Our mine rescue stations still send people first into gassy roadways when something burns. We want a remote-controlled tracked mine rescue and firefighting robot that carries a water monitor and reports on the air.

1. Volume and cost: 60 a year, at a works cost of 55,000 euros each. All tooling together may cost 20,000 euros. The maker is a plate and machining works without a press shop.
2. Atmosphere: methane, coal dust and spray. Electrical equipment to the IEC 60079 series, Group I, and IP65.
3. Size and mass: passes 1,000 mm doors under 1.7 m headroom, parks in 1.6 m of length, and weighs at most 720 kg ready to run.
4. Ground: climbs and holds on 35 degrees with 1 kN of full hose hanging on its inlets, takes 100 mm steps, and drives at 1.2 m/s on the level.
5. Water: two 80 mm fire hoses at the rear, 40 L/s at 8 bar, surges to 12 bar.
6. Aim: 80 degrees to each side and from 10 below to 80 above level, from straight jet to 100 degrees of fog. The jet must not tip the robot on level ground. If power fails, the aim stays put and can be swung by hand.
7. The monitor parts from the robot at a DN80 PN16 flange: 200 mm across, eight M16 bolts on a 160 mm circle.
8. Sight and air: a visible and thermal picture from at least 1.2 m up, a lit picture of the ground ahead, and readings of methane, carbon monoxide, carbon dioxide and oxygen.
9. Duty: five hours a charge, driving a third of the time.
10. Safety: one stop on the machine ends all powered motion and holds it on the slope. With its power cut beside a fire, it must go on cooling itself.
11. Service: station fitters change tracks and battery with hand tools, and the monitor stays on its flange.

---

## What the slope and the jet ask

I size for 823 kg, the sum of my group estimates, although the brief allows 720. On 35 degrees the weight pulls back with 823 × 9.81 × sin 35° = 4.63 kN. Rolling resistance at a tenth of the ground load adds 0.66 kN. The hoses add another 0.66 kN, so the tracks must pull 5.95 kN.

Water at 8 bar can leave at √(2 × 800,000 / 1,000) = 40 m/s, so 40 L/s recoils with at most 1.6 kN. The worst aim is ahead and 15 degrees down: the recoil passes 0.96 m from the ground under the last road wheel and tips the robot back with 1.54 kN m. The hoses add 0.34. The weight, centred about 0.37 m ahead of that wheel, resists with 8.07 kN × 0.37 m = 3.0 kN m.

## Choices that shape the machine

| Question | Taken | Weighed against it | Why the other loses |
|---|---|---|---|
| Electrics in methane | Hull as three flameproof chambers | A flameproof box for each unit | Fifteen or so more machined boxes and their glands, against the cost aim |
| Drive layout | Right-angle reducers, motors along the hull | Motors in line with the sprockets | Each side has 262 mm to the middle; the motor alone takes 240 |
| Waterway | Loop that brings the jet back across both axes | Nozzle beside the slew axis | 177 mm off the axis, recoil makes 283 N m; the drive gives 120 |
| Camera height | Fixed mast | Lifting mast | The fixed one already fits under 1.7 m; a lift adds a motor and moving leads |
| Covers | Folded sheet | Moulded shells | Large moulds would eat the tooling budget at 60 a year |

## A hull that holds an explosion

The chambers are for motors and control, battery, and converters. Each must hold an inner explosion of 6.5 bar. The longest unsupported strip of floor, 298 mm under the battery, sees 0.65 × 298² / (2 × 12²) = 200 MPa in 12 mm plate, against 355 for S355. At 8 mm it would see 451 MPa and yield. Two ribs divide the longer floor under the motors and carry the gearmotors until they are screwed up.

The three main lids sit on a ground rim. Of the 34 mm joint, 12.9 mm lies unbroken inside the O-ring; IEC 60079-1 wants 12.5. Threads in the rim are blind. Two breathers let out gas from a failing cell.

## Tracks and their drives

Each side has a bought rubber track with steel cores, 150 mm wide. Five road wheels spread the weight over 780 mm, about 35 kPa. The last stands 225 mm behind the fourth, the others 185 mm apart, so that full hoses don't tip the robot on the slope. Four trailing arms and a front bogie work against coil-over dampers. The lower run rises ahead of the first wheel at about 40 degrees, steeper than the slope it must enter, so a 100 mm step meets a ramp.

The sprocket has 11 teeth at 72 mm pitch: 126 mm of pitch radius.

| Per side | Needed | Given |
|---|---|---|
| Climb without hoses | 334 N m | 355 N m continuous |
| Climb with hoses | 375 N m | 570 N m peak |
| Hold with hoses | 328 N m | 12 N m brake × 40 = 480 N m |
| Reducer | 570 N m | 600 N m rated, 1,000 peak |

At 4,000 rpm through 40:1 the track runs at 1.32 m/s. The sprocket shaft turns in two tapered roller bearings. At peak pull some 8.5 kN acts 50 mm outside the middle of the outer bearing: 425 N m, or 35 MPa of bending in 50 mm of 42CrMo4. Its weakest section is the 45 mm seat, with 34 mm left between two keyseats: 570 N m puts 74 MPa of shear in that core.

The idler rides on a slide with a spring preloaded to 44 mm × 65 N/mm = 2.9 kN. With the recoil screws backed off, a nut on its tie rod draws it 30 mm back, which slackens the endless track for changing.

## Water across the lids

The hoses enter a forked inlet at the tail. A DN80 pipe runs forward over the motor and battery lids to an elbow under the monitor. The monitor stands on the front lid, clear of the battery. Four screws at an O-ring union and two at a saddle free the pipe, and the monitor's flange stays shut.

The ring gap between baffle and barrel is 6.9 mm wide, about 1,580 mm². At 40 L/s the mean speed there is 25 m/s, which takes 3.2 bar. The rest is left for contraction of the jet and losses in the pipework.

## Aiming and staying aimed

Both swivels share one design of gear case, worm and bearings. A 7.5 N m gearmotor drives a 55-tooth wheel: at 30 per cent efficiency, 7.5 × 55 × 0.3 = 124 N m. The level nozzle, some 25 kg with its centre 0.26 m out, asks 64 N m. The worm's lead angle is 4.8 degrees, so ordinary friction locks it at rest. A handwheel turns the slew worm through its gearmotor's output shaft.

A screw actuator slides the toothed sleeve 50 mm, from jet to fog. The lowered nozzle leads the robot, so barrel, sleeve and baffle are brass, which strikes no sparks.

## Leads, sensors and the stop

The head's leads run inside the mast. The monitor's lead lies on the deck in a loop that allows 90 degrees each way, which saves a slip ring. Gas sensor and stop button lie in intrinsically safe circuits. The button drops the contactor: the track brakes close, the worms lock, and the normally open sprinkler valve lets six nozzles spray 18 L/min over the robot.

## Pieces for a plate and machining works

| Family | Material | Process and what it asks |
|---|---|---|
| Hull, ribs, lids | S355 | Laser, brake; joints ground, so plates carry stock |
| Decks, mast, head | S235, mostly 2 and 3 mm | Laser and brake; flat facets, straight bends |
| Wheels, idlers | S355 | Turned from hollow bar |
| Axles, slides, shafts | 42CrMo4 | Turned, or cut and milled |
| Sprockets | 450 HB wear steel | Laser |
| Waterway bends, inlet | Stainless 304 (cast grade CF8) | Sand cast round cores, then machined |
| Swivels, flanges | Stainless 304 | Turned, or cut and faced |
| Gear cases, junction box | S355 | Milled from block |
| Nozzle barrel, sleeve, baffle | Brass C360 | Turned |
| Tyres | CR rubber | Two-part mould |

Tooling comes down to casting patterns and core boxes, the tyre mould and a few drilling jigs. Tracks, dampers, reducers, motors, battery, cameras, sensors and glands are bought.

## Building it and opening it again

1. Weld the hull, then finish rim and drive bosses.
2. Lay the gearmotors on the ribs, fit the bearing cartridges and bolt up.
3. Fit tensioners, arms, wheels and side plates.
4. Fit electrics and lids, then mast, stand and nose.
5. Build up the monitor; add feed pipe, decks and head.
6. Wind on the tracks and release the tensioners.

For the battery, the decks come off and the feed pipe lifts out. The rear deck first needs its whip antennas unscrewed. Fuses lie under a smaller service lid.

## Check against the brief

No saving of mass is in the model that follows yet; its release waits for the buyer's answer on mass.

- **Cost:** not costed, neither the 55,000 euros a robot nor the 20,000 for tooling; both must be reckoned from quotes before release. Folded covers, shared swivel parts and bought tracks serve it.
- **IEC 60079 and IP65:** to be tested. The lid joint has only 0.4 mm to spare, and the motor lid is weakened by its service opening: its stress, and how far its joints open at 6.5 bar, must be worked out before release.
- **Size:** met: 900 mm wide, 1.47 m high, 1.42 m long with the nozzle raised.
- **Mass:** missed, at an estimated 823 kg. About 300 kg is hull; I keep the wall for the explosion load. Walls of 8 mm on more ribs, reckoned anew for the explosion, save at most a third of the 12 mm plate's 170 kg, or 57 kg. Room for ribs under the battery and the other 46 kg, from lids, running gear, covers and monitor, are still to be found: will the buyer pay for that, or accept 823 kg?
- **Slope:** to be tested, with full hoses and without; grip must reach 0.70, and if a wet roadway gives less, the tread must change. With hoses the motors give 375 N m a side, above their continuous 355; how long they bear that must be worked out from their heat. Nose uphill, full hoses tip the robot back about its last wheel with 1 × (0.82 × 0.34 + 0.57 × 0.51) = 0.57 kN m. The weight, centred by estimate 0.36 m up and 0.37 m ahead of that wheel, resists with 8.07 × (0.82 × 0.37 − 0.57 × 0.36) = 0.79 kN m; at 720 kg it would be 0.69. With the last wheel only 185 mm behind the fourth, 0.60 would stand against 0.53 kN m, and the robot would tip.
- **Step:** to be tested.
- **Speed:** met, 1.32 m/s.
- **Hoses:** met, two 80 mm couplings.
- **Flow and 12 bar:** to be tested.
- **Aim:** met, 90 degrees each side, 15 below to 90 above. The baffle is cut for 120 degrees of fog; the pattern is to be tested.
- **Tipping by the jet:** met at 8 bar on level ground, 1.9 against about 3.0 kN m in the worst aim. A surge to 12 bar raises the recoil to 2.4 kN: 2.4 × 0.96 + 0.34 = 2.6 kN m stands against 3.0, which is to be tested. At 720 kg the weight would resist with only 7.06 × 0.37 = 2.6 kN m and leave no margin. Much further back, the last wheels' hubs would meet the sprockets' teeth as they rise, so this is to be worked out with any saving of mass.
- **Aim without power:** the worms hold it at rest, as their lead angle needs a friction of only 0.08. Whether they creep while the jet shakes them is to be tested; if so, the gearmotors need brakes that can be released by hand. The handwheel is there for slewing. For elevation, a crank is to fit the flat at its worm's free end, from below; it isn't in the model yet and must be added. The motor's lead runs some 10 mm under that end and must first be pushed aside; that, and turning handwheel and crank against the dead gearmotors, are to be tested.
- **Flange:** met, DN80 PN16.
- **Sight and air:** met. The head camera looks out at 1.41 m, a driving camera and two headlights sit in the nose, and the sensor reads all four gases.
- **Five hours:** to be tested. 4.8 kWh allows 960 W on average; I expect about 600 W on level ground: a third of 1.5 kW for driving, and 100 W for the rest.
- **Stop and cooling:** the stop ends all powered motion through its circuit, and the brakes hold 480 against 328 N m a side. On 35 degrees with full hoses the weight keeps the robot on its tracks, by the sum under Slope; that hold is to be tested. Cooling is to be tested; water flows as long as the hoses hold pressure.
- **Service:** met for the battery, with hand tools. Changing a track is to be tested: the drawn-back idler gives about 40 mm of slack, and the guide lugs need about 35. Battery access is slow, the battery's 42 kg take two people, and the swivel screws under the bends need a ball-ended key.

design.py (build123d, millimetres) builds the pieces and their assembly, and ends with product, the parts list, where each made piece names the folder of its shop programs. Its other words: bodies: what moves as one, the first standing still; joins: how the copies of a body hold; joints: a tree, each at 0 in the pose drawn; stops: copies that meet at the end of a range; loops: pins that close a linkage; couples: gears, screws, belts and cables; rolls: how it runs on the floor; springs: their two ends; cables: drawn only; order: each copy with the way it comes from, and how far; show: about six seconds of the product at work; along: threaded on before the wire is fixed; carries: the load of its use; yearly: how many are made in a year; spec: the ratings, loads, sizes and flows of such a product; drives: what moves each axis; tools: tool points with their payload; tolerances: datums, sizes and fits that matter, by piece. Part 1 of 5:

FILE: design.py
"""Tracked mine rescue and firefighting robot. The nose points to -y, the robot's left is +x."""
import math
from collections import defaultdict

from build123d import *


# ---- Standard parts
COARSE = {3: 0.5, 4: 0.7, 5: 0.8, 6: 1, 8: 1.25, 10: 1.5, 12: 1.75, 14: 2, 16: 2, 20: 2.5}
CLEAR = {3: 3.4, 4: 4.5, 5: 5.5, 6: 6.6, 8: 9, 10: 11, 12: 13.5, 16: 18}
CAP_HEAD = {3: (5.5, 2.5), 4: (7, 3), 5: (8.5, 4), 6: (10, 5), 8: (13, 6), 10: (16, 8), 12: (18, 10), 16: (24, 14)}  # ISO 4762: head, key
BUTTON_HEAD = {5: (9.5, 2.75, 3), 6: (10.5, 3.3, 4)}  # ISO 7380: head, height, key
HEX_HEAD = {16: (24, 10)}  # ISO 4017: across flats, height
FLANGE_NUT = {12: (18, 26, 14), 14: (21, 30, 16), 20: (30, 43, 20)}  # DIN 6927: across flats, flange, height
NUTS = {"Long nut M12": (12, 19, 36), "Thin nut M12": (12, 18, 6), "Thin nut M16": (16, 24, 8)}  # DIN 6334, ISO 4035: thread, across flats, height
BEARINGS = {"7002": (15, 32, 9), "6004": (20, 42, 12), "6205": (25, 52, 15), "6207": (35, 72, 17), "32010": (50, 80, 20), "K08013": (80, 106, 13)}
FINE = 1.5  # pitch of glands and panel threads
CLINCH_HOLE = 6.4  # for self-clinching nuts M5
PIPE_THREAD, PIPE_PITCH = 20.955, 1.814  # G1/2
CORD, GROOVE_W, GROOVE_DEEP = 3, 4.15, 2.35  # O-rings
RUN, SLIP = 0.06, 0.08  # play of running fits and of pilots
TIGHT, PRESS, DRIVEN = 0.02, 0.04, 0.09  # interference of bearing seats, of bushes, of hub caps

# ---- Hull: three flameproof chambers, each for an inner explosion of 6.5 bar
HULL_HALF, SIDE_T, TUB_T, TUB_R = 275, 12, 12, 18
ROOM_HALF = HULL_HALF - SIDE_T
HULL_FRONT, HULL_REAR, HULL_TOP, FLOOR_Z = -646, 550, 415, 142
TUB = [(HULL_FRONT + TUB_T, HULL_TOP), (-609, 280), (-504, FLOOR_Z), (459, FLOOR_Z), (HULL_REAR - TUB_T, 202), (HULL_REAR - TUB_T, HULL_TOP)]  # inside, y and z
SKIM = 0.4  # ground off the flame paths
RIM_T = 25 - SKIM
RIM_TOP = HULL_TOP + RIM_T
BULKHEAD_Y, BULKHEAD_T, RIB_Y, RIB_GAP = (-255, 55), 12, {"Floor rib": 260, "Drive rib": 430}, 0.6  # the gearmotors lie on the ribs until they are screwed up
HATCH_HALF, FLAME_PATH, LID_SCREW_OUT, LID_SEAL_OUT = 228, {8: 32, 10: 34}, {8: 24, 10: 25}, 15  # by screw size; IEC 60079-1 wants 12.5 of unbroken joint inside the seal
HATCHES = {"Front lid": (-HATCH_HALF, HATCH_HALF, -562, -290), "Battery lid": (-HATCH_HALF, HATCH_HALF, -220, 20), "Motor lid": (-HATCH_HALF, HATCH_HALF, 90, 512),
           "Service lid": (80, 200, 135, 425)}  # from and to x, from and to y; the last lies in the motor lid, over the fuses, contactor and board
LIDS = {"Front lid": (15, 10, 5, 3), "Battery lid": (15, 10, 5, 3), "Motor lid": (20, 10, 5, 5), "Service lid": (12, 8, 2, 4)}  # plate, screw size, screw spaces across and along
LID_T = {name: plate - SKIM for name, (plate, *_) in LIDS.items()}
RIM_LIDS, FRONT_LID_TOP, MOTOR_LID_TOP = list(LIDS)[:3], RIM_TOP + LID_T["Front lid"], RIM_TOP + LID_T["Motor lid"]
GLAND_D, GLAND_BORE, GLAND_THREAD = 20, 13, 15  # IEC 60079-1 wants 5 full turns and 8 mm of thread in the wall
LID_GLANDS = {"Front lid": [(-190, -490), (-72, -470), (0, -490), (72, -470), (190, -490)], "Motor lid": [(-130, 150), (-95, 200), (-130, 245)]}
BUSHING_Z, POLE_X, SWITCH_X, TRUNK_X, TRUNK_Z = 380, 111, 68, (215, 245), 368
TRUNKS = [(s * x, TRUNK_Z) for s in (-1, 1) for x in TRUNK_X]
BUSHINGS = [[(0, BUSHING_Z), *TRUNKS], [(POLE_X, BUSHING_Z), (-POLE_X, BUSHING_Z), (-SWITCH_X, BUSHING_Z), *TRUNKS]]
SWITCH_D, SWITCH_Z, SWITCH_L, TOW_Z, TOW_T = 40, 372, 45, 240, 20
ENTRY_D, ENTRY_SPIGOT, ENTRY_H, ENTRY_IN, ENTRY_RING = 64, 58, 10, TUB_T + 1, 42
BREATHERS = [(-150, -170), (150, -170)]

# ---- Running gear; places are (y, z)
TRACK_X, TRACK_W, TRACK_PITCH, CARCASS, TREAD, GUIDE_H = 375, 150, 72, 14, 14, 20
WHEEL_W, RIM_W, TYRE_T = 144, 42, 10
WHEEL_X = TRACK_X - WHEEL_W / 2
ROAD_D, ROLLER_D, IDLER_D = 144, 90, 180
WHEELS = {"Road wheel": (ROAD_D - 2 * TYRE_T, 64, "6205", 14), "Roller": (ROLLER_D, 46, "6004", 12), "Approach roller": (ROLLER_D, 48, "6205", 14), "Idler": (IDLER_D, 88, "6207", 20)}  # rim, waist, bearing, nut
DISH, CAP_FACE = {"Road wheel": 106, "Roller": 72, "Approach roller": 72, "Idler": 140}, {"Road wheel": 84, "Roller": 56, "Idler": 84}
SEATS = {"Road wheel": (35, 109), "Roller": (28, 116), "Approach roller": (22, 123), "Idler": (35, 109)}  # the bearings' outer faces, from a wheel's inner face
CUP, SEAT_FLOAT = {"Road wheel": 112, "Roller": 76, "Approach roller": 76, "Idler": 164}, 0.8
DISH_DEEP, CAP_RIM, CAP_T, CAP_GROOVE = 6, 6, 3, 4
CAPS = {"Road wheel": "Road wheel cap", "Roller": "Roller cap", "Approach roller": "Roller cap", "Idler": "Idler cap"}
ROAD_Z = CARCASS + TREAD + ROAD_D / 2
ROAD = [(y, ROAD_Z) for y in (-452, -267, -82, 103, 328)]  # the last stands further back, so that full hoses don't tip the robot on a slope
APPROACH, IDLER, SPROCKET = (-590, 181), (-615, 335), (460, 275)  # the track's run comes to 42 pitches
CARRIERS = [(100, 427), (-290, 427)]
TEETH, SPROCKET_T, TOOTH_H = 11, 20, 14
SPROCKET_R = TEETH * TRACK_PITCH / (2 * math.pi) - CARCASS / 2
ARM, LEVER, DAMPER_TOP = (155, -135), (92, -40), (40, 138)  # from an arm's pivot
ARM_X, ARM_T, LEVER_T, ARM_SWING, ARM_DROOP = 283, 15, 10, 13, -2
PIVOTS = [(y - ARM[0], z - ARM[1]) for y, z in ROAD[1:]]
ROCKER, BOGIE_LEVER, DAMPER_L = (-531, 226), (53, -11), math.dist(LEVER, DAMPER_TOP)
BOGIE_TOP = (BOGIE_LEVER[0], BOGIE_LEVER[1] + DAMPER_L)
SPACER_D, SPIGOT_D, WELD_PLAY, SNUG = 20, 16, 0.5, 0.25
SPACERS = [*[(y - 5, z) for y, _ in ROAD[2:4] for z in (295, 351)], (300, 270)]
SCRAPER, SCRAPER_T, SCRAPER_SCREWS = [(-458, 288), (-458, 364), (-500, 364), (-514, 350), (-514, 320), (-502, 288), (-502, 250), (-474, 250)], 5, [(-486, 264), (-472, 302), (-472, 350)]
PLATE_X, PLATE_T = 428, 8
PLATE_BREAK = 0.3  # chamfer on the side plates' outline and slots
SPAN = PLATE_X - HULL_HALF
PIN_D, BUSH_D, BUSH_L, BUSH_FLANGE, BOSS_D, COLLAR, END_PLAY = 25, 30, 22, 2, 40, 3, 0.3
BOSS_X = HULL_HALF + COLLAR + END_PLAY + BUSH_FLANGE
BOSS_L = PLATE_X - END_PLAY - BUSH_FLANGE - BOSS_X
PIN_CORE, TUBE_PLAY, PIN_SHORT, COLLAR_D, PIVOT_RING, GREASE_AT = 20, 0.3, 0.5, 42, 34, BOSS_L - 32
EYE_D, EYE_W, CLEVIS_D, CLEVIS_W = 20, 20, 10, 24
SPRING_OD, SPRING_WIRE, SPRING_L, SPRING_FOOT = 52, 9, 115, 34
SPRING_FREE = {"Damper": 127, "End damper": 137}  # the first and last wheels also bear the track's tension
SLIDE_T, SLIDE_H, SLIDE_TAIL, SLIDE_EAR, TONGUE, REBATE_R, SLIDE_PLAY = 25, 72, 139, (-50, -26, 72), (9, 14), 8.5, 0.25  # from the idler's axle
SLIDE_X, RAIL_AT, RAIL_L, RAIL_FOOT = HULL_HALF + SLIDE_PLAY, 10, 105, 22
SLIDE_AHEAD, RECOIL, RECOIL_SCREW, RECOIL_Z = 30, 8, (16, 60), 57  # ahead, the idler takes up the 41 of slack that five lifted wheels leave
TAKE_UP_X, TAKE_UP_Z, TAKE_UP_OD, TAKE_UP_WIRE, TAKE_UP_L, TAKE_UP_FREE = 315, 326, 60, 10, 186, 230  # 2.9 kN on the idler, 2 kN in the track
SPRING_SEAT, SEAT_SPIGOT, TIE_ROD, TIE_ROD_IN = (56, 12), (38, 28), (12, 280), 18
ABUTMENT_T, ABUTMENT_H, ABUTMENT_POCKET, ABUTMENT_PRONG = 20, 76, 4, 20
TAKE_UP_Y = IDLER[0] + SLIDE_TAIL + SPRING_SEAT[1]
ABUTMENT_Y = TAKE_UP_Y + TAKE_UP_L - ABUTMENT_POCKET + ABUTMENT_T
ABUTMENT_SCREWS = [(ABUTMENT_Y - ABUTMENT_T / 2, TAKE_UP_Z + s * (ABUTMENT_H - ABUTMENT_PRONG) / 2) for s in (-1, 1)]
DAMPER_PIN_D, PIN_THREAD, SLEEVE_PIPE = 28, 16, (26.9, 3.2)  # the sleeve is DN20 pipe
AXLES = {"Road axle": "Road wheel", "Approach axle": "Approach roller", "Carrier axle": "Roller", "Idler axle": "Idler"}
AXLE_FOOT = {"Approach roller": 42, "Idler": 54}  # the wheels that meet steps and walls stand on a wide foot, fillet-welded all round

# ---- Track drive, along the shaft from the hull's outer face
DRIVE_BOSS_D, DRIVE_BOSS_SPIGOT, DRIVE_BOSS_IN, DRIVE_BOSS_H, DRIVE_BOSS_THREAD, DRIVE_BOSS_LEAD = 150, 140, SIDE_T + 1, 20, 15, 1.5
CARTRIDGE_D, CARTRIDGE_IN, CARTRIDGE_FLANGE, CARTRIDGE_NOSE, CARTRIDGE_L = 100, -18, DRIVE_BOSS_H + 12, 106, 64
CARTRIDGE_GROOVE = 13  # 26 of unbroken flame path lie inside the O-ring, with a gap of 0.19 at most
CARTRIDGE_PCD, REDUCER_PCD, REDUCER_GRIP, DRIVE_GREASE_AT, DRIVE_GREASE_TURN, GREASE_THREAD, GREASE_WAY = 128, 120, 137, 37.5, 135, 6, 3
COVER_D, COVER_PCD, COVER_T, COVER_HUB, COVER_WALL, SKIRT_L, SKIRT_T, SKIRT_GAP = 110, 93, 6, (80, 9), 2, 18, 4, 1
DRIVE_BEARINGS, SEAT_D, HUB_AT, HUB_L, HUB_D, HUB_PCD = (-16, 40), 45, 80, 70, 76, 100
SHAFT_IN, DRIVE_KEY, KEY_DEEP, DRIVE_KEYS, END_PLATE_T = -92, (14, 9, 63), 5.5, (-57, 114.5), 8
HUB_KEYWAY, SHAFT_THREAD, SEAL, HUB_FLANGE_D = SEAT_D / 2 + 3.8, 26, (58, 72, 8), 128
REDUCER_W, REDUCER_L, REDUCER_NECK, REDUCER_BORE, MOTOR_W, MOTOR_L, MOTOR_PCD, DRIVE_RATIO = 140, 140, 105, 84, 130, 240, 145, 40
BEARING_SHIM = (50.2, 58, 1.5)  # bore, outside, and thickness as fitted
SHAFT_GAP = 0.25  # on the diameter; IEC 60079-1 allows 0.5 where the path is 25 long

# ---- Deck; stations are (y, z of the crown's underside)
SKIN, SKIN_R, CROWN_HALF, SHOULDER_DROP, SKIRT_Z = 2, 2, 137, 29, 416
NOSE, CREST, TAIL = (-650, 560), (30, 627), (HULL_REAR + 1, 562)
EDGE_SCREW_Z, SKIRT_SCREWS, NOSE_SCREWS = 430, (-470, -100, 200, 480), (-135, -93, 93, 135)
VENT = [(138, -640), (212, -110), (268, -5), (268, 24), (137, 10), (120, -570)]  # x, y
VENT_SLOTS, VENT_SLOT_W, VENT_FIRST, VENT_PITCH = 14, 8, -490, 22
SCOOP, SCOOP_LAP = [(200, -85), (256, 0), (256, 12), (160, 0), (160, -25)], 7  # the sunk field at each vent's rear; x, y
NOSE_T, BEZEL_T, LAMP_X, LAMP_Z, PORT_X, LAMP_D, PORT_D = 3, 5, 212, 486, 72, 70, 42
BEZEL = [(137, NOSE[1] - 1), (152, 472), (87, 442)]
GRILLE, GRILLE_PITCH = (24, 36, 44, 44, 36, 24), 12
PLINTH_HALF, PLINTH_TOP, PLINTH_RAKE = 113, 618, 10
ANTENNA_X, ANTENNA_Y, ANTENNA_TOP, ANTENNA_STUD = 230, 474, 1250, 10
COUPLER_X, COUPLER_STUD, COUPLER_H = 180, 19, 42  # the antennas' leads pass the motor lid well inside its flame path
DECK_PLUG, DECK_PLUG_D, GROMMET, GROMMET_D = (-190, -330), 22, (-75, -200), 36  # the monitor's socket is screwed into the front lid, with its back in the chamber
DECK_GAP, DECK_RIB_T, DECK_RIB_Z, DECK_SLOT = 1, 12, 584, 104
DECK_HATCH_HALF, DECK_HATCH_SCREWS = 125, [(s * 115, y) for s in (-1, 1) for y in (-215, 5)]

# ---- Mast and head; x from the mast's middle, sizes inside the sheet
MAST_X, MAST_T, MAST_HALF, MAST_FRONT, MAST_SEAM, MAST_BACK, MAST_TOP = -130, 3, 77, 103, 182, 282, 1249
MAST_FACE = (57, 29)  # half the front, at the foot and at the top
FOOT_T, MAST_CAP_T = 8, 6
MAST_FOOT = MOTOR_LID_TOP + FOOT_T
MAST_SCREWS = [(s * 94, y) for s in (-1, 1) for y in (125, 270)]
STOP_Z, STOP_D = 730, 22
NECK_Y, NECK_D, NECK_H, NECK_BORE, NECK_PCD = 170, 104, 16, 50, 78
HEAD_Z = MAST_TOP + MAST_CAP_T + NECK_H + SKIN
HEAD_HALF, HEAD_H, HEAD_EAVE, HEAD_BACK = 113, 191, 175, 295
FACE_HALF, FACE_Y, CHEEK_Y, CHIN_HALF, LEDGE = 68, 60, 74, 45, (76, 89)
JAW_HALF, JAW_RISE = 85, (17, 40)
JAW_VENT_T, JAW_VENT_INSET, JAW_WINDOW, JAW_WINDOW_AT, JAW_SLOTS = 1.5, 5, (132, 20), (140, 26), 16
EYE_Z, CAMERA_D, CAP_GAP, CAP_LUG, CAP_TAPE, GAS_Y = 137, 64, 2, (24, 22, 6), (6, 3), 111
SHELF_Y, SHELF_Z, SHELF_TOP = (86, 134), 28, 95
HEAD_DRAINS, WEEP_D = [(s * x, y) for s in (-1, 1) for x, y in ((25, 70), (65, 72), (25, 284))], 10
CAP_SCREWS = (FACE_Y + CAP_LUG[1] / 2, HEAD_BACK - CAP_LUG[1] / 2)

# ---- Waterway
FEED_D, FEED_WALL, FEED_R, FEED_END = 88.9, 3, 76, 475  # DN80 pipe and short-radius elbows
WYE_ANGLE, WYE_TRUNK, WYE_BRANCH, WYE_D, WYE_BORE, WYE_ARCH = 30, 35, 105, 92, 78, 160  # level, so that the hoses clear the ground at the foot of a 35 degree slope
DRAIN_D, DRAIN_AT = 12, 88
FLANGE_D, FLANGE_PCD, FLANGE_T, FLANGE_Z, GASKET_T = 200, 160, 20, 620, 2  # EN 1092-1 DN80 PN16
STAND_T, STAND_X, STAND_SCREWS = 10, 70, [(s * 100, y) for s in (-1, 1) for y in (-50, -30, 30, 50)]
SADDLE_Y, SADDLE_T, SADDLE_SCREWS = 490, 4, [(-62, 0), (62, 0)]
FEED_Z = MOTOR_LID_TOP + SADDLE_T + WYE_D / 2
SLEW_Y, ELEV_Z = -360, 770
UNION_T, UNION_D, UNION_RING, UNION_SCREWS = (10 - SKIM, 12 - SKIM), 104, 90, [(i * 56, j * 28) for i, j in ((1, -1), (1, 1), (-1, 1), (-1, -1))]  # the flanges on elbow and pipe
UNION_Y = SLEW_Y + FEED_R + UNION_T[0]
WAY_D, WAY_BORE, RISER_R, LOOP_R, LOOP_LEAN, ELBOW_R, CAST_R = 102, 88, 90, 100, 42, 65, 3
SWIVEL_L, SWIVEL_D, SWIVEL_BORE, SWIVEL_PCD, CHAMBER_D = 100, 146, 66, 130, 118
CASE_AT, CASE_T, CASE_LUG, CASE_ENDS, PILOT, SWIVEL_FLANGE, SWIVEL_CAP_T, SUNK = 40, 40, 106, (-74, 78), 6, 10, 11, (11, 6.4)
ELEV_Y = SLEW_Y - 2 * LOOP_R * math.sin(math.radians(LOOP_LEAN))
LOOP_Z = ELEV_Z + 2 * LOOP_R * math.cos(math.radians(LOOP_LEAN))
WELD_NECK, WELD_PILOT, SWIVEL_SHIM, SWIVEL_FLOAT = 12, (92, 4), (100.2, 105.6, 1.4), 0.1  # the shim: bore, outside, and thickness as fitted
LOOP_X, SLEW_Z = ELBOW_R + WELD_NECK + SWIVEL_L, LOOP_Z - RISER_R
BASE_Z, BASE_NECK_D = FLANGE_Z + GASKET_T - 0.3, 94
MODULE, WHEEL_TEETH, WHEEL_FACE, WORM_D, WORM_HALF, WORM_STUB, WORM_END, WORM_FLAT = 2, 55, 16, 24, 23, 10, 92, 4
LEAD_ANGLE = math.asin(MODULE / WORM_D)
WORM_LEAD, WHEEL_PD = math.pi * MODULE / math.cos(LEAD_ANGLE), MODULE * WHEEL_TEETH / math.cos(LEAD_ANGLE)
WORM_OFF, BACKLASH, WORM_ROOT_W = (WORM_D + WHEEL_PD) / 2, 0.2, 1.4
WORM_ROOT, FLANK, WHEEL_OD = WORM_D / 2 - 1.25 * MODULE, math.tan(math.radians(20)), 115.6
WORM_TIP, WORM_NECK = WORM_D + 2 * MODULE, 18
WORM_BEVEL = (WORM_TIP - WORM_NECK) / 2  # to below the root, so that the thread runs out blunt
WORM_SHIM = (26, 31.8, 2)  # bore, outside, and thickness as fitted
WORM_SPAN = -CASE_ENDS[0] - WORM_SHIM[2]
SWIVEL_KEY, SWIVEL_KEY_DEEP, EAR, LUG_SCREWS = (8, 7, 24), 4, 33, (15, 45)
WORM_SEAT, MOTOR_PILOT_D, MOTOR_RECESS = BEARINGS["7002"][1] - TIGHT, 34, 7
WHEEL_KEYWAY, WORM_FLAT_L, RETAINER_T = 43.3, 15, 12
RISER_TUBE, BRANCH_D, SPRINKLER_D, SPRINKLER_Z, SPRINKLER_ROOF = (27, 12), 14, 68, (6, 18, 34), 30.5
SPRAYS, SPRAY_D, SPRAY_DIP, SPRAY_THREAD, SPRAY_PASSAGE = 6, 6, 30, 8, 31
SLEW_RANGE, ELEV_RANGE, OVERRUN, STOP_PIN, STOP_LUG, SPIGOT_END = 90, 105, 3, (10, 18), (72, 24, 20), 92
HANDWHEEL_D, HANDWHEEL_AT = 160, 108
SPRINKLER_X, SPRINKLER_BOSS, RISER_L, VALVE_L = 105, 58, 115, 68
BOX_AT, BOX, BOX_WALL, BOX_FLOOR, BOX_LID_T, BRACKET_T, BRACKET_R = (-105, -232, 858), (150, 110, 60), 6, 15, 8, 5, 6
BOX_GLANDS, BOX_SCREWS, BOX_CORNER = [(x, -37) for x in (-48, -24, 0, 24, 48)], [(-15, 15), (35, 15)], 8
STUB_AT, EARTH_AT = (55, -34), (-64, 42)
BOX_BOARD, BOX_BOARD_Y, BOX_CORD, BOX_GROOVE = (110, 64), 12, 2, (2.7, 1.55)
BOX_SPIGOT, BOX_SPIGOT_T, BOX_GAP = 14, 3.5, 0.12  # the flame path: IEC 60079-1 wants 12.5 long and 0.4 wide at most

# ---- Nozzle, along the jet from the elbow's mouth
NOZZLE_THREAD, NOZZLE_PITCH, NIPPLE_L, NIPPLE_LAND, NIPPLE_GROOVE, SPIDER_T = 90, 2, 48, 92, 17, 15
BARREL_FROM, BARREL_D, BARREL_STEP, BARREL_SLIDE, BARREL_TO, BARREL_BORE, BARREL_GROOVE, BARREL_FLAT = 13, 114, 185, 100, 290, 76, 250, 54
SLEEVE_L, SLEEVE_D, SLEEVE_STEPS, SLEEVE_STROKE, SLEEVE_PIN, SLEEVE_FLAT = 115, (136, 148, 156), (37, 80), 50, 22, 66
FOG_TEETH, FOG_SLOT, FOG_DEEP, GRIP_FLATS, GRIP_FLAT = 30, 6, 9, 8, 71
BAFFLE_AT, BAFFLE_D, BAFFLE_L, BAFFLE_FOOT, FOG_ANGLE, STEM_D = 283, 84, 43, 24, 120, 20  # the gap round its cone passes 40 L/s at 8 bar
NOZZLE_TURN, ACTUATOR_SCREWS, ROD_R, AIM_SCREWS, AIM_AT, AIM_R, AIM_D, AIM_T = -55, (68, 176), 76, (88, 106), 66, 86, 25, 3
BARREL_PAD, BARREL_THREAD, BAFFLE_SEAT, STEM_THREAD, ROD_SIDE = 58, (29, 45), 26, 18, 11
TIMING_SHIM, GUIDE_RINGS, GUIDE_STRIP = (78, 87, 1.5), (236.5, 266.5), (10.2, 1.5)
SPIDER_AT = NIPPLE_L + TIMING_SHIM[2]
NIPPLE_NECK, BARREL_LOCK, LOCK_AT, LOCK_TURN, COVER_SCREWS, ACTUATOR_LEADS = 87, (5, 16), 28.5, -18, [(88, -11), (88, 11)], [(ROD_R, -10, 7), (ROD_R + 9, 12, 11)]

# ---- Electrics
LUG, LUG_SCREW_X, TRAY_T, STRAP_T, TRAY_HALF = (63, 30, 8), 212, 4, 4, 224
TRAYS = {"Front tray": (-550, -300, 301), "Motor tray": (100, 475, 356)}  # from y, to y, z
TRAY_INSET, MOTOR_LEADS = 25, [(-177, 170), (20, 170)]
BATTERY, BATTERY_Y, MAT_T, MAT_SQUEEZE, FRAME_T = (390, 228, 255), -100, 10, 3, 15
BATTERY_TOP = FLOOR_Z + MAT_T - MAT_SQUEEZE + BATTERY[2]
BATTERY_STEP, STUD_X, STUD_D = (40, 36), 165, 20
UNIT_EAR, UNIT_FOOT = 7, 4
UNITS = {"Servo driver": (90, 140, 55), "Main fuse": (30, 60, 40), "Auxiliary fuse": (30, 60, 40), "Minus terminal": (30, 60, 40), "Contactor": (50, 50, 55), "Data radio": (80, 50, 30), "Video radio": (80, 50, 36),
         "Battery manager": (110, 120, 40), "Converter 24 V": (70, 120, 45), "Converter 12 V": (70, 120, 40), "Safety barrier": (170, 40, 50), "Speaker": (56, 34, 72), "Gas sensor": (96, 40, 60),
         "Stop relay": (36, 36, 34), "Sensor barrier": (36, 36, 32)}
ON_TRAY = {"Motor tray": [("Servo driver", -150, 290), ("Servo driver", 0, 290), ("Main fuse", POLE_X, 175), ("Auxiliary fuse", 170, 175), ("Minus terminal", -POLE_X, 150), ("Contactor", 160, 265),
                          ("Data radio", -150, 435), ("Video radio", -20, 435), ("Stop relay", 168, 452), ("Sensor barrier", 102, 452)],
           "Front tray": [("Battery manager", 0, -385), ("Converter 24 V", -140, -410), ("Converter 12 V", 140, -410), ("Safety barrier", 0, -520)]}
BOARD, BOARD_AT, BOARD_T, BOARD_INSET, POST_H = (90, 110), (140, 365), 1.6, 5, 10
BOARD_PLUGS = {"J1": (14, -46), "J2": (-34, -10), "J3": (34, -10), "J4": (0, 46), "J5": (-14, -46), "J6": (34, 30), "J7": (-34, -32), "J8": (34, -32), "J9": (-34, 30)}
BOX_PLUGS, RADIO_AT = {f"J{k + 1}": (21 * (k - 2), 8) for k in range(5)}, (-8, -6.6)
AERIAL_PLUG = (RADIO_AT[0] - 5, BOX_BOARD_Y + RADIO_AT[1] + 6)  # the U.FL socket on the radio module, in the junction box

X, Y, Z = Vector(1, 0, 0), Vector(0, 1, 0), Vector(0, 0, 1)
ON = (Align.CENTER, Align.CENTER, Align.MIN)
UNDER = (Align.CENTER, Align.CENTER, Align.MAX)
CUT, THROUGH = Mode.SUBTRACT, 1500
SIDES = {"right": -1, "left": 1}


# ================================================================ Features

def half_section(*corners):
    """The sketch of a round piece: corners are (diameter, z) or (diameter, z, chamfer)."""
    at = [Vector(c[0] / 2, 0, c[1]) for c in corners]
    points = []
    for k, corner in enumerate(corners):
        ends = (at[k - 1], at[(k + 1) % len(at)])
        points += [at[k] + (end - at[k]).normalized() * corner[2] for end in ends] if len(corner) > 2 else [at[k]]
    return Face(Wire.make_polygon(points))


def outline(points, radius=0, plane=Plane.XY):
    with BuildSketch(plane) as sketch:
        with BuildLine():
            Polyline(*points, close=True)
        make_face()
        if radius:
            fillet(sketch.vertices(), radius)
    return sketch.sketch


def both_sides(half):
    """An outline from its +x half."""
    return [*half, *[(-p[0], *p[1:]) for p in reversed(half)]]


def polar(centre, radius, angle):
    return centre[0] + radius * math.cos(angle), centre[1] + radius * math.sin(angle)


def bolt_circle(pcd, count, start=45):
    return [polar((0, 0), pcd / 2, math.radians(start + 360 * k / count)) for k in range(count)]


def wraps(circles):
    """Where a band that runs anticlockwise round (centre, radius) circles meets and leaves each."""
    leaves = [math.atan2(b[1] - a[1], b[0] - a[0]) - math.acos((r - q) / math.dist(a, b)) for (a, r), (b, q) in zip(circles, circles[1:] + circles[:1])]
    return [(c, r, leaves[k - 1], leaves[k - 1] + (leaves[k] - leaves[k - 1]) % math.tau) for k, (c, r) in enumerate(circles)]


def band(circles, grow=0):
    arcs = [[polar(c, r + grow, t) for t in (a, (a + b) / 2, b)] for c, r, a, b in wraps(circles)]
    with BuildSketch() as sketch:
        with BuildLine():
            for arc, following in zip(arcs, arcs[1:] + arcs[:1]):
                ThreePointArc(*arc)
                Line(arc[2], following[0])
        make_face()
    return sketch.sketch


def holes(d, places, plane=Plane.XY, depth=None):
    with Locations(*[plane.location * Pos(*p) for p in places]):
        Hole(d / 2, depth or THROUGH)


def tapped(d, depth, places, plane):
    """Blind threads below the plane, with the tap drill's run-on and point."""
    core, drilled = round(d - COARSE[d], 1), depth + 2 * COARSE[d]
    point = drilled + core / 2 * math.tan(math.radians(20))
    cutter = Solid.revolve(half_section((0, 0), (d, 0), (d, -depth), (core, -depth), (core, -drilled), (0, -point)), 360, Axis.Z)
    with Locations(*[plane.location * Pos(*p) for p in places]):
        add(cutter, mode=CUT)


def keyseat(key, floor, z, way=X):
    with Locations(Plane(way * floor + Z * z, x_dir=Z, z_dir=way)):
        add(Solid.extrude(slot(key[2], key[0]).face(), Z * key[1]), mode=CUT)


def slot(length, width):
    with BuildSketch() as sketch:
        SlotOverall(length, width)
    return sketch.sketch


def hexagon(across_flats, z=0):
    with BuildSketch(Plane.XY.offset(z)) as sketch:
        RegularPolygon(across_flats / 2, 6, major_radius=False)
    return sketch.sketch


def fold(facets, thickness, radius):
    """Sheet metal on the outside of flat facets, with a bend wherever two of them share an edge."""
    corners = [[Vector(p) for p in facet] for facet in facets]
    faces = [Face(Wire.make_polygon(c)) for c in corners]
    inside = sum((f.center() for f in faces), Vector()) / len(faces)
    normals = [f.normal_at() * math.copysign(1, f.normal_at().dot(f.center() - inside)) for f in faces]
    bends = []
    for i in range(len(faces)):
        for j in range(i):
            shared = [p for p in corners[i] if any((p - q).length < 1e-6 for q in corners[j])]
            if len(shared) == 2:
                along, angle = normals[i].cross(normals[j]).normalized(), normals[i].get_angle(normals[j])
                centre = shared[0] - (normals[i] + normals[j]).normalized() * radius / math.cos(math.radians(angle / 2))
                for k, way in ((i, normals[i].cross(along)), (j, along.cross(normals[j]))):
                    faces[k] = faces[k].split(Plane(centre, z_dir=way), Keep.TOP)
                bends.append((i, j, centre, along, angle))
    for face, normal in zip(faces, normals):
        extrude(face, thickness, dir=normal)
    for i, j, centre, along, angle in bends:
        spans = [sorted((Vector(v) - centre).dot(along) for v in faces[k].vertices() if (Vector(v) - centre - normals[k] * radius).cross(along).length < 1e-4) for k in (i, j)]
        a, b = centre + along * max(s[0] for s in spans), centre + along * min(s[-1] for s in spans)
        near, far = normals[i] * radius, normals[i] * (radius + thickness)
        revolve(Face(Wire.make_polygon([a + near, b + near, b + far, a + far])), Axis(centre, along), angle)


def strips(one_end, other_end):
    """The facets between two open sections."""
    return [[one_end[k], one_end[k + 1], other_end[k + 1], other_end[k]] for k in range(len(one_end) - 1)]


def shifted(place, by, sign=1):
    return place[0] + sign * by[0], place[1] + sign * by[1]


# ================================================================ Hull

def make_hull_tub():
    with BuildPart() as tub:
        fold(strips(*[[(x, y, z) for y, z in TUB] for x in (-ROOM_HALF, ROOM_HALF)]), TUB_T, TUB_R)
        holes(ENTRY_SPIGOT + WELD_PLAY, both_sides([(SWITCH_X, SWITCH_Z)]), Plane.XZ.offset(-HULL_REAR), 2 * TUB_T)
    return tub.part


def make_entry_boss():
    """Welded all round in the rear wall. Its 13 turns of M40 x 1.5 are the flame path of the switch or the charging port."""
    recess, floor = SWITCH_D + 2 * GROOVE_W, ENTRY_H - GROOVE_DEEP
    with BuildPart() as boss:
        revolve(half_section((SWITCH_D, -ENTRY_IN), (ENTRY_SPIGOT, -ENTRY_IN, 1), (ENTRY_SPIGOT, 0), (ENTRY_D, 0), (ENTRY_D, ENTRY_H, 1), (recess, ENTRY_H), (recess, floor), (SWITCH_D, floor)), Axis.Z)
    return boss.part


def make_hull_side():
    top, bottom = RIM_TOP - 1.5, FLOOR_Z - TUB_T
    with BuildPart() as side:
        with BuildSketch():
            add(outline([(HULL_FRONT, top), (HULL_FRONT, HULL_TOP - 2), (-621, 274), (-510, bottom), (463, bottom), (HULL_REAR, 196), (HULL_REAR, top)], 6))
            with Locations(*CARRIERS):
                Circle(24)
        extrude(amount=SIDE_T)
        holes(SPIGOT_D + WELD_PLAY, plate_pins())
        holes(BEARINGS[WHEELS["Roller"][2]][0] + WELD_PLAY, CARRIERS)
        holes(DRIVE_BOSS_SPIGOT + WELD_PLAY, [SPROCKET])
        holes(6, [(y, EDGE_SCREW_Z) for y in SKIRT_SCREWS])
    return side.part


def make_drive_boss():
    """Welded all round in the hull's side, then bored and faced in one set-up. Its bore is the cartridge's flame path, and all its threads are blind."""
    with BuildPart() as boss:
        revolve(half_section((CARTRIDGE_D, -DRIVE_BOSS_IN), (DRIVE_BOSS_SPIGOT, -DRIVE_BOSS_IN, 1), (DRIVE_BOSS_SPIGOT, 0), (DRIVE_BOSS_D, 0), (DRIVE_BOSS_D, DRIVE_BOSS_H, 1), (CARTRIDGE_D, DRIVE_BOSS_H, DRIVE_BOSS_LEAD)), Axis.Z)
        tapped(10, DRIVE_BOSS_THREAD, bolt_circle(CARTRIDGE_PCD, 4, 0), Plane.XY.offset(DRIVE_BOSS_H))
        tapped(10, DRIVE_BOSS_THREAD, bolt_circle(REDUCER_PCD, 4), Plane((0, 0, -DRIVE_BOSS_IN), z_dir=-Z))
    return boss.part


def damper_pins():
    return [shifted(ROCKER, BOGIE_TOP), *[shifted(p, DAMPER_TOP) for p in PIVOTS]]


def plate_pins():
    return [ROCKER, *PIVOTS, *damper_pins(), *SPACERS]


def bulkhead(bushings):
    with BuildPart() as wall:
        extrude(outline(both_sides([(ROOM_HALF, FLOOR_Z), (ROOM_HALF, HULL_TOP)])), BULKHEAD_T, dir=Z)
        holes(GLAND_D, bushings)
    return wall.part


def make_front_bulkhead():
    return bulkhead(BUSHINGS[0])


def make_rear_bulkhead():
    return bulkhead(BUSHINGS[1])


def rib_under(frame_size):
    with BuildPart() as rib:
        extrude(outline(both_sides([(ROOM_HALF, FLOOR_Z), (ROOM_HALF, SPROCKET[1] - frame_size / 2 - RIB_GAP)])), BULKHEAD_T, dir=Z)
    return rib.part


def make_floor_rib():
    return rib_under(MOTOR_W)


def make_drive_rib():
    return rib_under(REDUCER_W)


def hatch(name, out=0, radius=None):
    x0, x1, y0, y1 = HATCHES[name]
    return outline([(x0 - out, y0 - out), (x1 + out, y0 - out), (x1 + out, y1 + out), (x0 - out, y1 + out)], radius or 10 + out)


def lid_screws(name):
    _, d, across, along = LIDS[name]
    x0, x1, y0, y1 = (edge + s * LID_SCREW_OUT[d] for edge, s in zip(HATCHES[name], (-1, 1, -1, 1)))
    return [(x0 + (x1 - x0) * i / across, y0 + (y1 - y0) * j / along) for i in range(across + 1) for j in range(along + 1) if i in (0, across) or j in (0, along)]


SPEAKER_Y = HULL_FRONT + 4 + UNITS["Speaker"][1] / 2


def unit_screws(name, x=0, y=0):
    return [(x + s * (UNITS[name][0] / 2 + UNIT_EAR), y) for s in (-1, 1)]


def make_hull_rim():
    with BuildPart() as rim:
        with BuildSketch():
            add(outline(both_sides([(ROOM_HALF, HULL_FRONT), (ROOM_HALF, HULL_REAR)])))
            add([hatch(name) for name in RIM_LIDS], mode=CUT)
        extrude(amount=RIM_T)
        tapped(10, 13, [p for name in RIM_LIDS for p in lid_screws(name)], Plane.XY.offset(RIM_T))
        tapped(5, 9, unit_screws("Speaker", 0, SPEAKER_Y), Plane.XY.offset(RIM_T))
        tapped(6, 12, [(x, EDGE_SCREW_Z - HULL_TOP) for x in NOSE_SCREWS], Plane.XZ.offset(-HULL_FRONT))
    return rim.part


def seal_line(name, grow=0):
    return hatch(name, LID_SEAL_OUT + grow)


def lid(name):
    d = LIDS[name][1]
    with BuildPart() as plate:
        extrude(hatch(name, FLAME_PATH[d], FLAME_PATH[d] - LID_SCREW_OUT[d]), LID_T[name], dir=Z)
        extrude(seal_line(name, GROOVE_W / 2) - seal_line(name, -GROOVE_W / 2), GROOVE_DEEP, dir=Z, mode=CUT)
        holes(CLEAR[d], lid_screws(name))
    return plate.part


def make_front_lid():
    with BuildPart() as plate:
        add(lid("Front lid"))
        holes(GLAND_D, LID_GLANDS["Front lid"])
        holes(DECK_PLUG_D, [DECK_PLUG])
        tapped(6, 8, [(x, SLEW_Y + y) for x, y in STAND_SCREWS], Plane.XY.offset(LID_T["Front lid"]))
    return plate.part


def make_battery_lid():
    with BuildPart() as plate:
        add(lid("Battery lid"))
        holes(GLAND_D, BREATHERS)
    return plate.part


def make_motor_lid():
    feet = [(MAST_X + x, y) for x, y in MAST_SCREWS] + [(x, SADDLE_Y + y) for x, y in SADDLE_SCREWS]
    with BuildPart() as plate:
        add(lid("Motor lid"))
        extrude(hatch("Service lid"), LID_T["Motor lid"], dir=Z, mode=CUT)
        holes(GLAND_D, LID_GLANDS["Motor lid"])
        holes(GLAND_D, both_sides([(COUPLER_X, ANTENNA_Y)]))
        tapped(10, ANTENNA_STUD + 1, both_sides([(ANTENNA_X, ANTENNA_Y)]), Plane.XY.offset(LID_T["Motor lid"]))
        tapped(8, 11, feet + lid_screws("Service lid"), Plane.XY.offset(LID_T["Motor lid"]))
    return plate.part


def make_service_lid():
    return lid("Service lid")


def make_tray_lug():
    with BuildPart() as lug:
        with Locations((ROOM_HALF - LUG_SCREW_X - LUG[0] / 2, 0)):
            Box(*LUG, align=UNDER)
        Hole(6 / 2)
    return lug.part


def make_tow_eye():
    with BuildPart() as eye:
        with BuildSketch() as plan:
            add(outline(both_sides([(60, 0), (30, 95)])))
            fillet(plan.vertices().group_by(Axis.Y)[-1], 30)
        extrude(amount=TOW_T)
        holes(36, [(0, 55)])
    return eye.part


def make_battery_frame():
    with BuildPart() as frame:
        with BuildSketch():
            RectangleRounded(BATTERY[0] + 32, BATTERY[1] + 32, 8)
            Rectangle(BATTERY[0] + 1, BATTERY[1] + 1, mode=CUT)
        extrude(amount=FRAME_T)
    return frame.part


def make_battery_mat():
    with BuildPart() as mat:
        with BuildSketch():
            RectangleRounded(BATTERY[0], BATTERY[1], 8)
            RectangleRounded(BATTERY[0] - 60, BATTERY[1] - 60, 8, mode=CUT)
        extrude(amount=MAT_T)
    return mat.part


def make_battery_strap():
    with BuildPart() as strap:
        section = [(-30, 28), (-30, STRAP_T), (30, STRAP_T), (30, 28)]
        fold(strips(*[[(x, y, z) for y, z in section] for x in (-TRAY_HALF, TRAY_HALF)]), STRAP_T, STRAP_T + 1)
        holes(CLEAR[6], [(s * LUG_SCREW_X, 0) for s in (-1, 1)])
    return strap.part


def tray_screws(name):
    return [(s * LUG_SCREW_X, y) for s in (-1, 1) for y in (TRAYS[name][0] + TRAY_INSET, TRAYS[name][1] - TRAY_INSET)]


def board_holes(size, x=0, y=0):
    return [(x + i * (size[0] / 2 - BOARD_INSET), y + j * (size[1] / 2 - BOARD_INSET)) for i in (-1, 1) for j in (-1, 1)]


def tray(name):
    with BuildPart() as plate:
        extrude(outline(both_sides([(TRAY_HALF, y) for y in TRAYS[name][:2]]), 10), TRAY_T, dir=Z)
        holes(7.5, tray_screws(name))
        holes(5, [p for unit in ON_TRAY[name] for p in unit_screws(*unit)])
    return plate.part


def make_front_tray():
    return tray("Front tray")


def make_motor_tray():
    with BuildPart() as plate:
        add(tray("Motor tray"))
        holes(3, board_holes(BOARD, *BOARD_AT))
        with BuildSketch():
            with Locations(*MOTOR_LEADS):
                SlotOverall(56, 34)
        extrude(amount=TRAY_T, mode=CUT)
    return plate.part


def bare_board(size):
    with BuildPart() as board:
        Box(*size, BOARD_T, align=ON)
        holes(3.2, board_holes(size))
    return board.part


def make_control_board():
    return bare_board(BOARD)


def make_monitor_board():
    return bare_board(BOX_BOARD)


# ================================================================ Running gear

def make_side_plate():
    lower = [(-553, 214), (-529, 202), (-455, 216)]
    for k, (y, z) in enumerate(PIVOTS):
        lower += [(y - 22, z - 19)] * (k > 0) + [(y + 22, z - 19), (y + 52, z + 62), (y + 105, z + 62)]
    upper = [(300, 235), (335, 245), (325, 300), (275, 325), (235, 398), (198, 398), (175, 366), (60, 366), (10, 415), (-205, 415), (-255, 370), (-325, 370), (-372, 415), (-504, 420)]
    front = [(-504, 392), (-486, 355), (-486, 315), (-510, 267), (-554, 241)]  # round the idler, when it is drawn back
    with BuildPart() as plate:
        with BuildSketch():
            add(outline(lower[:-1] + [(250, 285)] + upper + front, 12))
            with Locations(*[(y + 6, 308) for y, _ in PIVOTS[1:]]):
                SlotOverall(42, 18, mode=CUT)
        extrude(amount=PLATE_T, dir=Z)
        holes(CLEAR[10] + 0.5, plate_pins() + ABUTMENT_SCREWS)
        holes(8, SCRAPER_SCREWS)
    return plate.part


def make_idler_scraper():
    """It comes off when the idler is drawn back."""
    with BuildPart() as scraper:
        extrude(outline(SCRAPER, 6), SCRAPER_T, dir=Z)
        holes(CLEAR[8], SCRAPER_SCREWS)
    return scraper.part


def standoff(*steps, length=SPAN):
    """A pin that carries the side plate. All are plug-welded in the hull's side with that plate screwed on as their jig."""
    with BuildPart() as pin:
        revolve(half_section((0, 2 - SIDE_T), (SPIGOT_D, 2 - SIDE_T, 1), (SPIGOT_D, 0), *steps, (steps[-1][0], length, 0.8), (0, length)), Axis.Z)
        tapped(10, PIN_THREAD, [(0, 0)], Plane.XY.offset(length))
    return pin.part


def make_pivot_pin():
    return standoff((COLLAR_D, 0), (COLLAR_D, COLLAR), (PIN_CORE - TUBE_PLAY, COLLAR), length=SPAN - PIN_SHORT)


def make_pivot_sleeve():
    """The journal of an arm's bushes: the side plate clamps it on the pin's collar, and it is renewed with them."""
    d, length = PIN_D - RUN, SPAN - COLLAR
    with BuildPart() as sleeve:
        revolve(half_section((PIN_CORE, 0), (d, 0), (d, length, 0.6), (PIN_CORE, length)), Axis.Z)
    return sleeve.part


EYE_AT = TRACK_X - HULL_HALF - EYE_W / 2 - END_PLAY


def make_damper_pin():
    return standoff((DAMPER_PIN_D, 0), (DAMPER_PIN_D, EYE_AT, 0.5), (EYE_D - RUN, EYE_AT))


def make_plate_spacer():
    return standoff((SPACER_D, 0))


def make_damper_sleeve():
    length = PLATE_X - TRACK_X - EYE_W / 2 - END_PLAY
    with BuildPart() as sleeve:
        Cylinder(SLEEVE_PIPE[0] / 2, length, align=UNDER)
        Hole(SLEEVE_PIPE[0] / 2 - SLEEVE_PIPE[1])
    return sleeve.part


def make_arm_boss():
    with BuildPart() as boss:
        revolve(half_section((BUSH_D, 0, 0.5), (BOSS_D, 0, 0.5), (BOSS_D, BOSS_L, 0.5), (BUSH_D, BOSS_L, 0.5)), Axis.Z)
        holes(6, [(0, GREASE_AT)], Plane.YZ.offset(BOSS_D / 2), 8)
    return boss.part


def axle_d(wheel):
    return BEARINGS[WHEELS[wheel][2]][0]


def make_swing_arm():
    with BuildPart() as arm:
        extrude(band([((0, 0), 33), (ARM, 27)]), ARM_T, dir=Z)
        Hole((BOSS_D + SNUG) / 2)
        holes(axle_d("Road wheel") + WELD_PLAY, [ARM])
    return arm.part


def lever_to(eye):
    with BuildPart() as lever:
        knee = ((eye[0] / 2, eye[1] - 4), 18)
        with BuildSketch():
            add([band([((0, 0), 28), knee]), band([knee, (eye, 14)])])
        extrude(amount=LEVER_T)
        Hole((BOSS_D + SNUG) / 2)
        holes(CLEVIS_D, [eye])
    return lever.part


def make_damper_lever():
    return lever_to(LEVER)


def make_bogie_lever():
    return lever_to(BOGIE_LEVER)


def make_bogie_rocker():
    road, approach = shifted(ROAD[0], ROCKER, -1), shifted(APPROACH, ROCKER, -1)
    with BuildPart() as rocker:
        extrude(band([(road, 27), ((0, 0), 33), (approach, 30)]), ARM_T, dir=Z)
        Hole((BOSS_D + SNUG) / 2)
        holes(axle_d("Road wheel") + WELD_PLAY, [road])
        holes(axle_d("Approach roller") + WELD_PLAY, [approach])
    return rocker.part


def wheel(name):
    """A twin wheel that straddles the track's guide lugs. Only its inner bearing stands on a shoulder; the outer is pressed in up to the spacer."""
    (rim, waist, bearing, _), (inner, outer) = WHEELS[name], SEATS[name]
    _, ring, width = BEARINGS[bearing]
    dish, cup, seat, through, ledge, floor = DISH[name], CUP[name], ring - TIGHT, min(ring - 6, waist - 10), WHEEL_W - DISH_DEEP - CAP_RIM, outer - width - SEAT_FLOAT
    with BuildPart() as twin:
        revolve(half_section((cup, 0, 1), (rim, 0, 1.5), (rim, RIM_W), (waist, RIM_W), (waist, WHEEL_W - RIM_W), (rim, WHEEL_W - RIM_W), (rim, WHEEL_W, 1.5), (dish, WHEEL_W, 2), (dish, ledge),
                             (dish - 3, ledge), (dish - 3, outer + 1), (seat, outer + 1, 0.8), (seat, floor), (through, floor),
                             (through, inner + width), (seat, inner + width), (seat, inner - 1, 0.8), (cup, inner - 1)), Axis.Z)
    return twin.part


def hub_cap(name):
    """Two bars in the groove under its face lever it out."""
    face, rim = CAP_FACE[name], DISH[name] + DRIVEN
    neck, recess, roof = face - 2 * CAP_GROOVE, face - 2 * (CAP_GROOVE + CAP_T), DISH_DEEP - CAP_T
    with BuildPart() as cap:
        revolve(half_section((0, roof), (recess, roof), (recess, -CAP_RIM), (rim, -CAP_RIM, 0.6), (rim, 0), (neck, 0), (neck, roof), (face, roof), (face, DISH_DEEP, 1.5), (0, DISH_DEEP)), Axis.Z)
    return cap.part


def stub_axle(name, root, spigot):
    """z = 0 at the wheel's inner face; root is the x of the face that it is welded into."""
    d, nut, start, (inner, outer) = axle_d(name), WHEELS[name][3], root - WHEEL_X, SEATS[name]
    neck, end = nut - 1.5 * COARSE[nut], outer + FLANGE_NUT[nut][2] + 1
    wide = AXLE_FOOT.get(name)
    foot = [(wide, start), (wide, inner - (wide - d) / 2), (d + 6, inner - 3)] if wide else [(d + 6, start)]
    with BuildPart() as axle:
        revolve(half_section((0, start - spigot), (d, start - spigot, 1), (d, start), *foot, (d + 6, inner), (d, inner), (d, outer - 1, 0.8), (neck, outer - 1), (neck, outer + 3),
                             (nut, outer + 3), (nut, end, 1.5), (0, end)), Axis.Z)
    return axle.part


def bearing_spacer(name):
    """The locknut clamps both inner rings and this tube between them."""
    (d, _, width), (inner, outer) = BEARINGS[WHEELS[name][2]], SEATS[name]
    return make_ring(d + 1, d + 6, outer - inner - 2 * width)


def make_road_wheel_spacer():
    return bearing_spacer("Road wheel")


def make_roller_spacer():
    return bearing_spacer("Roller")


def make_approach_roller_spacer():
    return bearing_spacer("Approach roller")


def make_idler_spacer():
    return bearing_spacer("Idler")


def make_road_wheel():
    return wheel("Road wheel")


def make_roller():
    return wheel("Roller")


def make_approach_roller():
    return wheel("Approach roller")


def make_idler():
    return wheel("Idler")


def make_road_wheel_cap():
    return hub_cap("Road wheel")


def make_roller_cap():
    return hub_cap("Roller")


def make_idler_cap():
    return hub_cap("Idler")


def make_road_axle():
    return stub_axle("Road wheel", ARM_X + ARM_T, ARM_T - 2)


def make_approach_axle():
    return stub_axle("Approach roller", ARM_X + ARM_T, ARM_T - 2)


def make_carrier_axle():
    return stub_axle("Roller", HULL_HALF, SIDE_T - 2)


def make_idler_axle():
    return stub_axle("Idler", SLIDE_X + SLIDE_T, SLIDE_T - 4)


def make_tyre():
    bore = WHEELS["Road wheel"][0]
    with BuildPart() as tyre:
        revolve(half_section((bore, 0), (ROAD_D, 0, 3), (ROAD_D, RIM_W, 3), (bore, RIM_W)), Axis.Z)
    return tyre.part


def make_idler_slide():
    """Its two tongues run under the rails' lips; the screws in its ears end the recoil on the rails' fronts."""
    (front, back, ear), half = SLIDE_EAR, SLIDE_H / 2 + TONGUE[0]
    edge = [(front, ear), (back, ear), (back, half), (SLIDE_TAIL, half)]
    with BuildPart() as slide:
        extrude(outline([*edge, *[(x, -y) for x, y in reversed(edge)]], 3), SLIDE_T, dir=Z)
        with BuildSketch(Plane.XY.offset(TONGUE[1])):
            with Locations(*[(back + SLIDE_TAIL, s * SLIDE_H) for s in (-1, 1)]):
                RectangleRounded(2 * SLIDE_TAIL, SLIDE_H, REBATE_R)
        extrude(amount=SLIDE_T, mode=CUT)
        Hole((axle_d("Idler") + WELD_PLAY) / 2)
        holes(RECOIL_SCREW[0], both_sides([(RECOIL_Z, SLIDE_T / 2)]), Plane.YZ)
    return slide.part


RAIL_LIP, RAIL_WAY, RAIL_UNDER = SLIDE_H / 2 + 1, SLIDE_H / 2 + TONGUE[0] + SLIDE_PLAY, TONGUE[1] + 2 * SLIDE_PLAY

def make_slide_rail():
    """Welded on along its back and both ends, over a gauge of the slide. The ways are left bare, and greased."""
    back = RAIL_WAY + RAIL_FOOT
    with BuildPart() as rail:
        extrude(outline([(RAIL_WAY, 0), (back, 0), (back, SLIDE_T), (RAIL_LIP, SLIDE_T), (RAIL_LIP, RAIL_UNDER), (RAIL_WAY, RAIL_UNDER)], plane=Plane.YZ), RAIL_L / 2, both=True)
    return rail.part


def make_spring_seat():
    """Welded on the slide's tail. It centres the take-up spring and holds the tie rod."""
    (flange, thickness), (spigot, length) = SPRING_SEAT, SEAT_SPIGOT
    with BuildPart() as spring_seat:
        revolve(half_section((0, -thickness), (flange, -thickness, 1), (flange, 0, 0.5), (spigot, 0), (spigot, length, 3), (0, length)), Axis.Z)
        tapped(TIE_ROD[0], TIE_ROD_IN + 3, [(0, 0)], Plane.XY.offset(length))
    return spring_seat.part


def make_spring_abutment():
    """It stands on the hull behind the take-up spring, and its two prongs carry the side plate."""
    root, tip, gap = HULL_HALF - TAKE_UP_X, PLATE_X - TAKE_UP_X, ABUTMENT_H - 2 * ABUTMENT_PRONG
    with BuildPart() as abutment:
        with BuildSketch():
            with Locations((root, 0)):
                Rectangle(SPAN, ABUTMENT_H, align=(Align.MIN, Align.CENTER))
            with Locations((tip, 0)):
                SlotOverall(2 * (tip + root), gap, mode=CUT)
        extrude(amount=ABUTMENT_T)
        Hole(TIE_ROD[0] / 2 + 1)
        holes(TAKE_UP_OD + 1.5, [(0, 0)], Plane.XY.offset(ABUTMENT_T), ABUTMENT_POCKET)
        tapped(10, PIN_THREAD, [(z - TAKE_UP_Z, ABUTMENT_T / 2) for _, z in ABUTMENT_SCREWS], Plane.YZ.offset(tip))
    return abutment.part


TRACK_WHEELS = [(ROAD[0], ROAD_D / 2), (ROAD[-1], ROAD_D / 2), (SPROCKET, SPROCKET_R), *[(c, ROLLER_D / 2) for c in CARRIERS], (IDLER, IDLER_D / 2), (APPROACH, ROLLER_D / 2)]
SPROCKET_PHASE = sum(wraps(TRACK_WHEELS)[2][2:]) / 2


def track_stations(shift):
    """A place at each pitch on the track's cords, with x pointing outward; the first lies amid the sprocket's wrap."""
    arcs = [(c, r + CARCASS / 2, a, b) for c, r, a, b in wraps(TRACK_WHEELS)]
    arcs = arcs[2:] + arcs[:2]
    runs = [math.dist(polar(c, r, b), polar(*n[:3])) for (c, r, a, b), n in zip(arcs, arcs[1:] + arcs[:1])]
    length = sum(runs) + sum(r * (b - a) for _, r, a, b in arcs)
    count, stations = round(length / TRACK_PITCH), []
    for k in range(count):
        s = ((k + shift) * length / count + arcs[0][1] * (SPROCKET_PHASE - arcs[0][2])) % length
        for (c, r, a, b), run in zip(arcs, runs):
            if 0 <= s < r * (b - a) + run:
                angle = min(a + s / r, b)
                stations.append(Pos(*polar(c, r, angle)) * Rot(0, 0, math.degrees(angle)) * Pos(0, s - r * (angle - a)))
            s -= r * (b - a) + run
    return stations


def track_lug(height, base, tip, z0, z1):
    face = Face(Wire.make_polygon([(0, -base / 2, z0), (height, -tip / 2, z0), (height, tip / 2, z0), (0, base / 2, z0)]))
    return Solid.extrude(face, Z * (z1 - z0))


def make_track():
    tread, guide = CARCASS / 2 + TREAD, -CARCASS / 2 - GUIDE_H
    with BuildPart() as track:
        extrude(band(TRACK_WHEELS, CARCASS), TRACK_W / 2, both=True)
        extrude(band(TRACK_WHEELS), TRACK_W / 2, both=True, mode=CUT)
        with Locations(*track_stations(0.5)):
            add([lug for s in (-1, 1) for lug in (track_lug(tread, 30, 14, s * 14, s * TRACK_W / 2), track_lug(guide, 32, 12, s * 13, s * 27))])
        for s in (-1, 1):
            with Locations(*track_stations(0.5 - s * 0.16)):
                add(track_lug(tread - 1, 30, 14, s * 20, s * 42))
        with Locations((0, -TREAD / 2)):
            Box(THROUGH, TREAD, 2 * TRACK_W, mode=CUT)  # the lugs flatten on the ground
        with Locations(*track_stations(0)):
            Box(2 * CARCASS, 36, SPROCKET_T + 4, mode=CUT)
    return track.part


# ================================================================ Track drive

def make_sprocket():
    with BuildPart() as sprocket:
        with BuildSketch():
            Circle(SPROCKET_R)
            with PolarLocations(SPROCKET_R, TEETH):
                add(outline([(-8, -20), (TOOTH_H, -9), (TOOTH_H, 9), (-8, 20)], 4))
            with PolarLocations(90, TEETH):
                Circle(13, mode=CUT)
        extrude(amount=SPROCKET_T)
        Hole((HUB_D + WELD_PLAY) / 2)
        holes(CLEAR[10], bolt_circle(HUB_PCD, 6, 30))
    return sprocket.part


SPROCKET_AT = TRACK_X - HULL_HALF - SPROCKET_T / 2


def make_sprocket_hub():
    """Its skirt runs round the seal cover as a labyrinth, and flings the slurry off."""
    flange, skirt = SPROCKET_AT - HUB_AT, COVER_D + 2 * SKIRT_GAP
    with BuildPart() as hub:
        revolve(half_section((SEAT_D, 0, 0.8), (skirt, 0), (skirt, -SKIRT_L, 0.5), (skirt + 2 * SKIRT_T, -SKIRT_L, 0.5), (skirt + 2 * SKIRT_T, -SKIRT_T), (HUB_FLANGE_D, 0), (HUB_FLANGE_D, flange, 0.5),
                             (HUB_D, flange), (HUB_D, HUB_L, 1), (SEAT_D, HUB_L, 0.8)), Axis.Z)
        Box(2 * HUB_KEYWAY, DRIVE_KEY[0], HUB_L, align=ON, mode=CUT)  # two keyways, DIN 6885
        holes(10, bolt_circle(HUB_PCD, 6, 30))
    return hub.part


def make_end_plate():
    with BuildPart() as plate:
        Cylinder(32, END_PLATE_T, align=ON)
        Hole(CLEAR[12] / 2)
    return plate.part


def make_sprocket_shaft():
    d, seat, collar, end = BEARINGS["32010"][0] + TIGHT, SEAT_D - 0.02, DRIVE_BEARINGS[0], HUB_AT + HUB_L - 1
    with BuildPart() as shaft:
        revolve(half_section((0, SHAFT_IN), (seat, SHAFT_IN, 1), (seat, collar - 4), (SEAL[0], collar - 4, 0.5), (SEAL[0], collar), (d, collar), (d, HUB_AT, 0.8), (seat, HUB_AT), (seat, end, 1), (0, end)), Axis.Z)
        for z in DRIVE_KEYS:
            for way in (X, -X):
                keyseat(DRIVE_KEY, SEAT_D / 2 - KEY_DEEP, z, way)
        tapped(12, SHAFT_THREAD, [(0, 0)], Plane.XY.offset(end))
    return shaft.part


def grease_plane():
    way = X.rotate(Axis.Z, DRIVE_GREASE_TURN)
    return Plane(way * CARTRIDGE_NOSE / 2 + Z * DRIVE_GREASE_AT, x_dir=Z, z_dir=way)
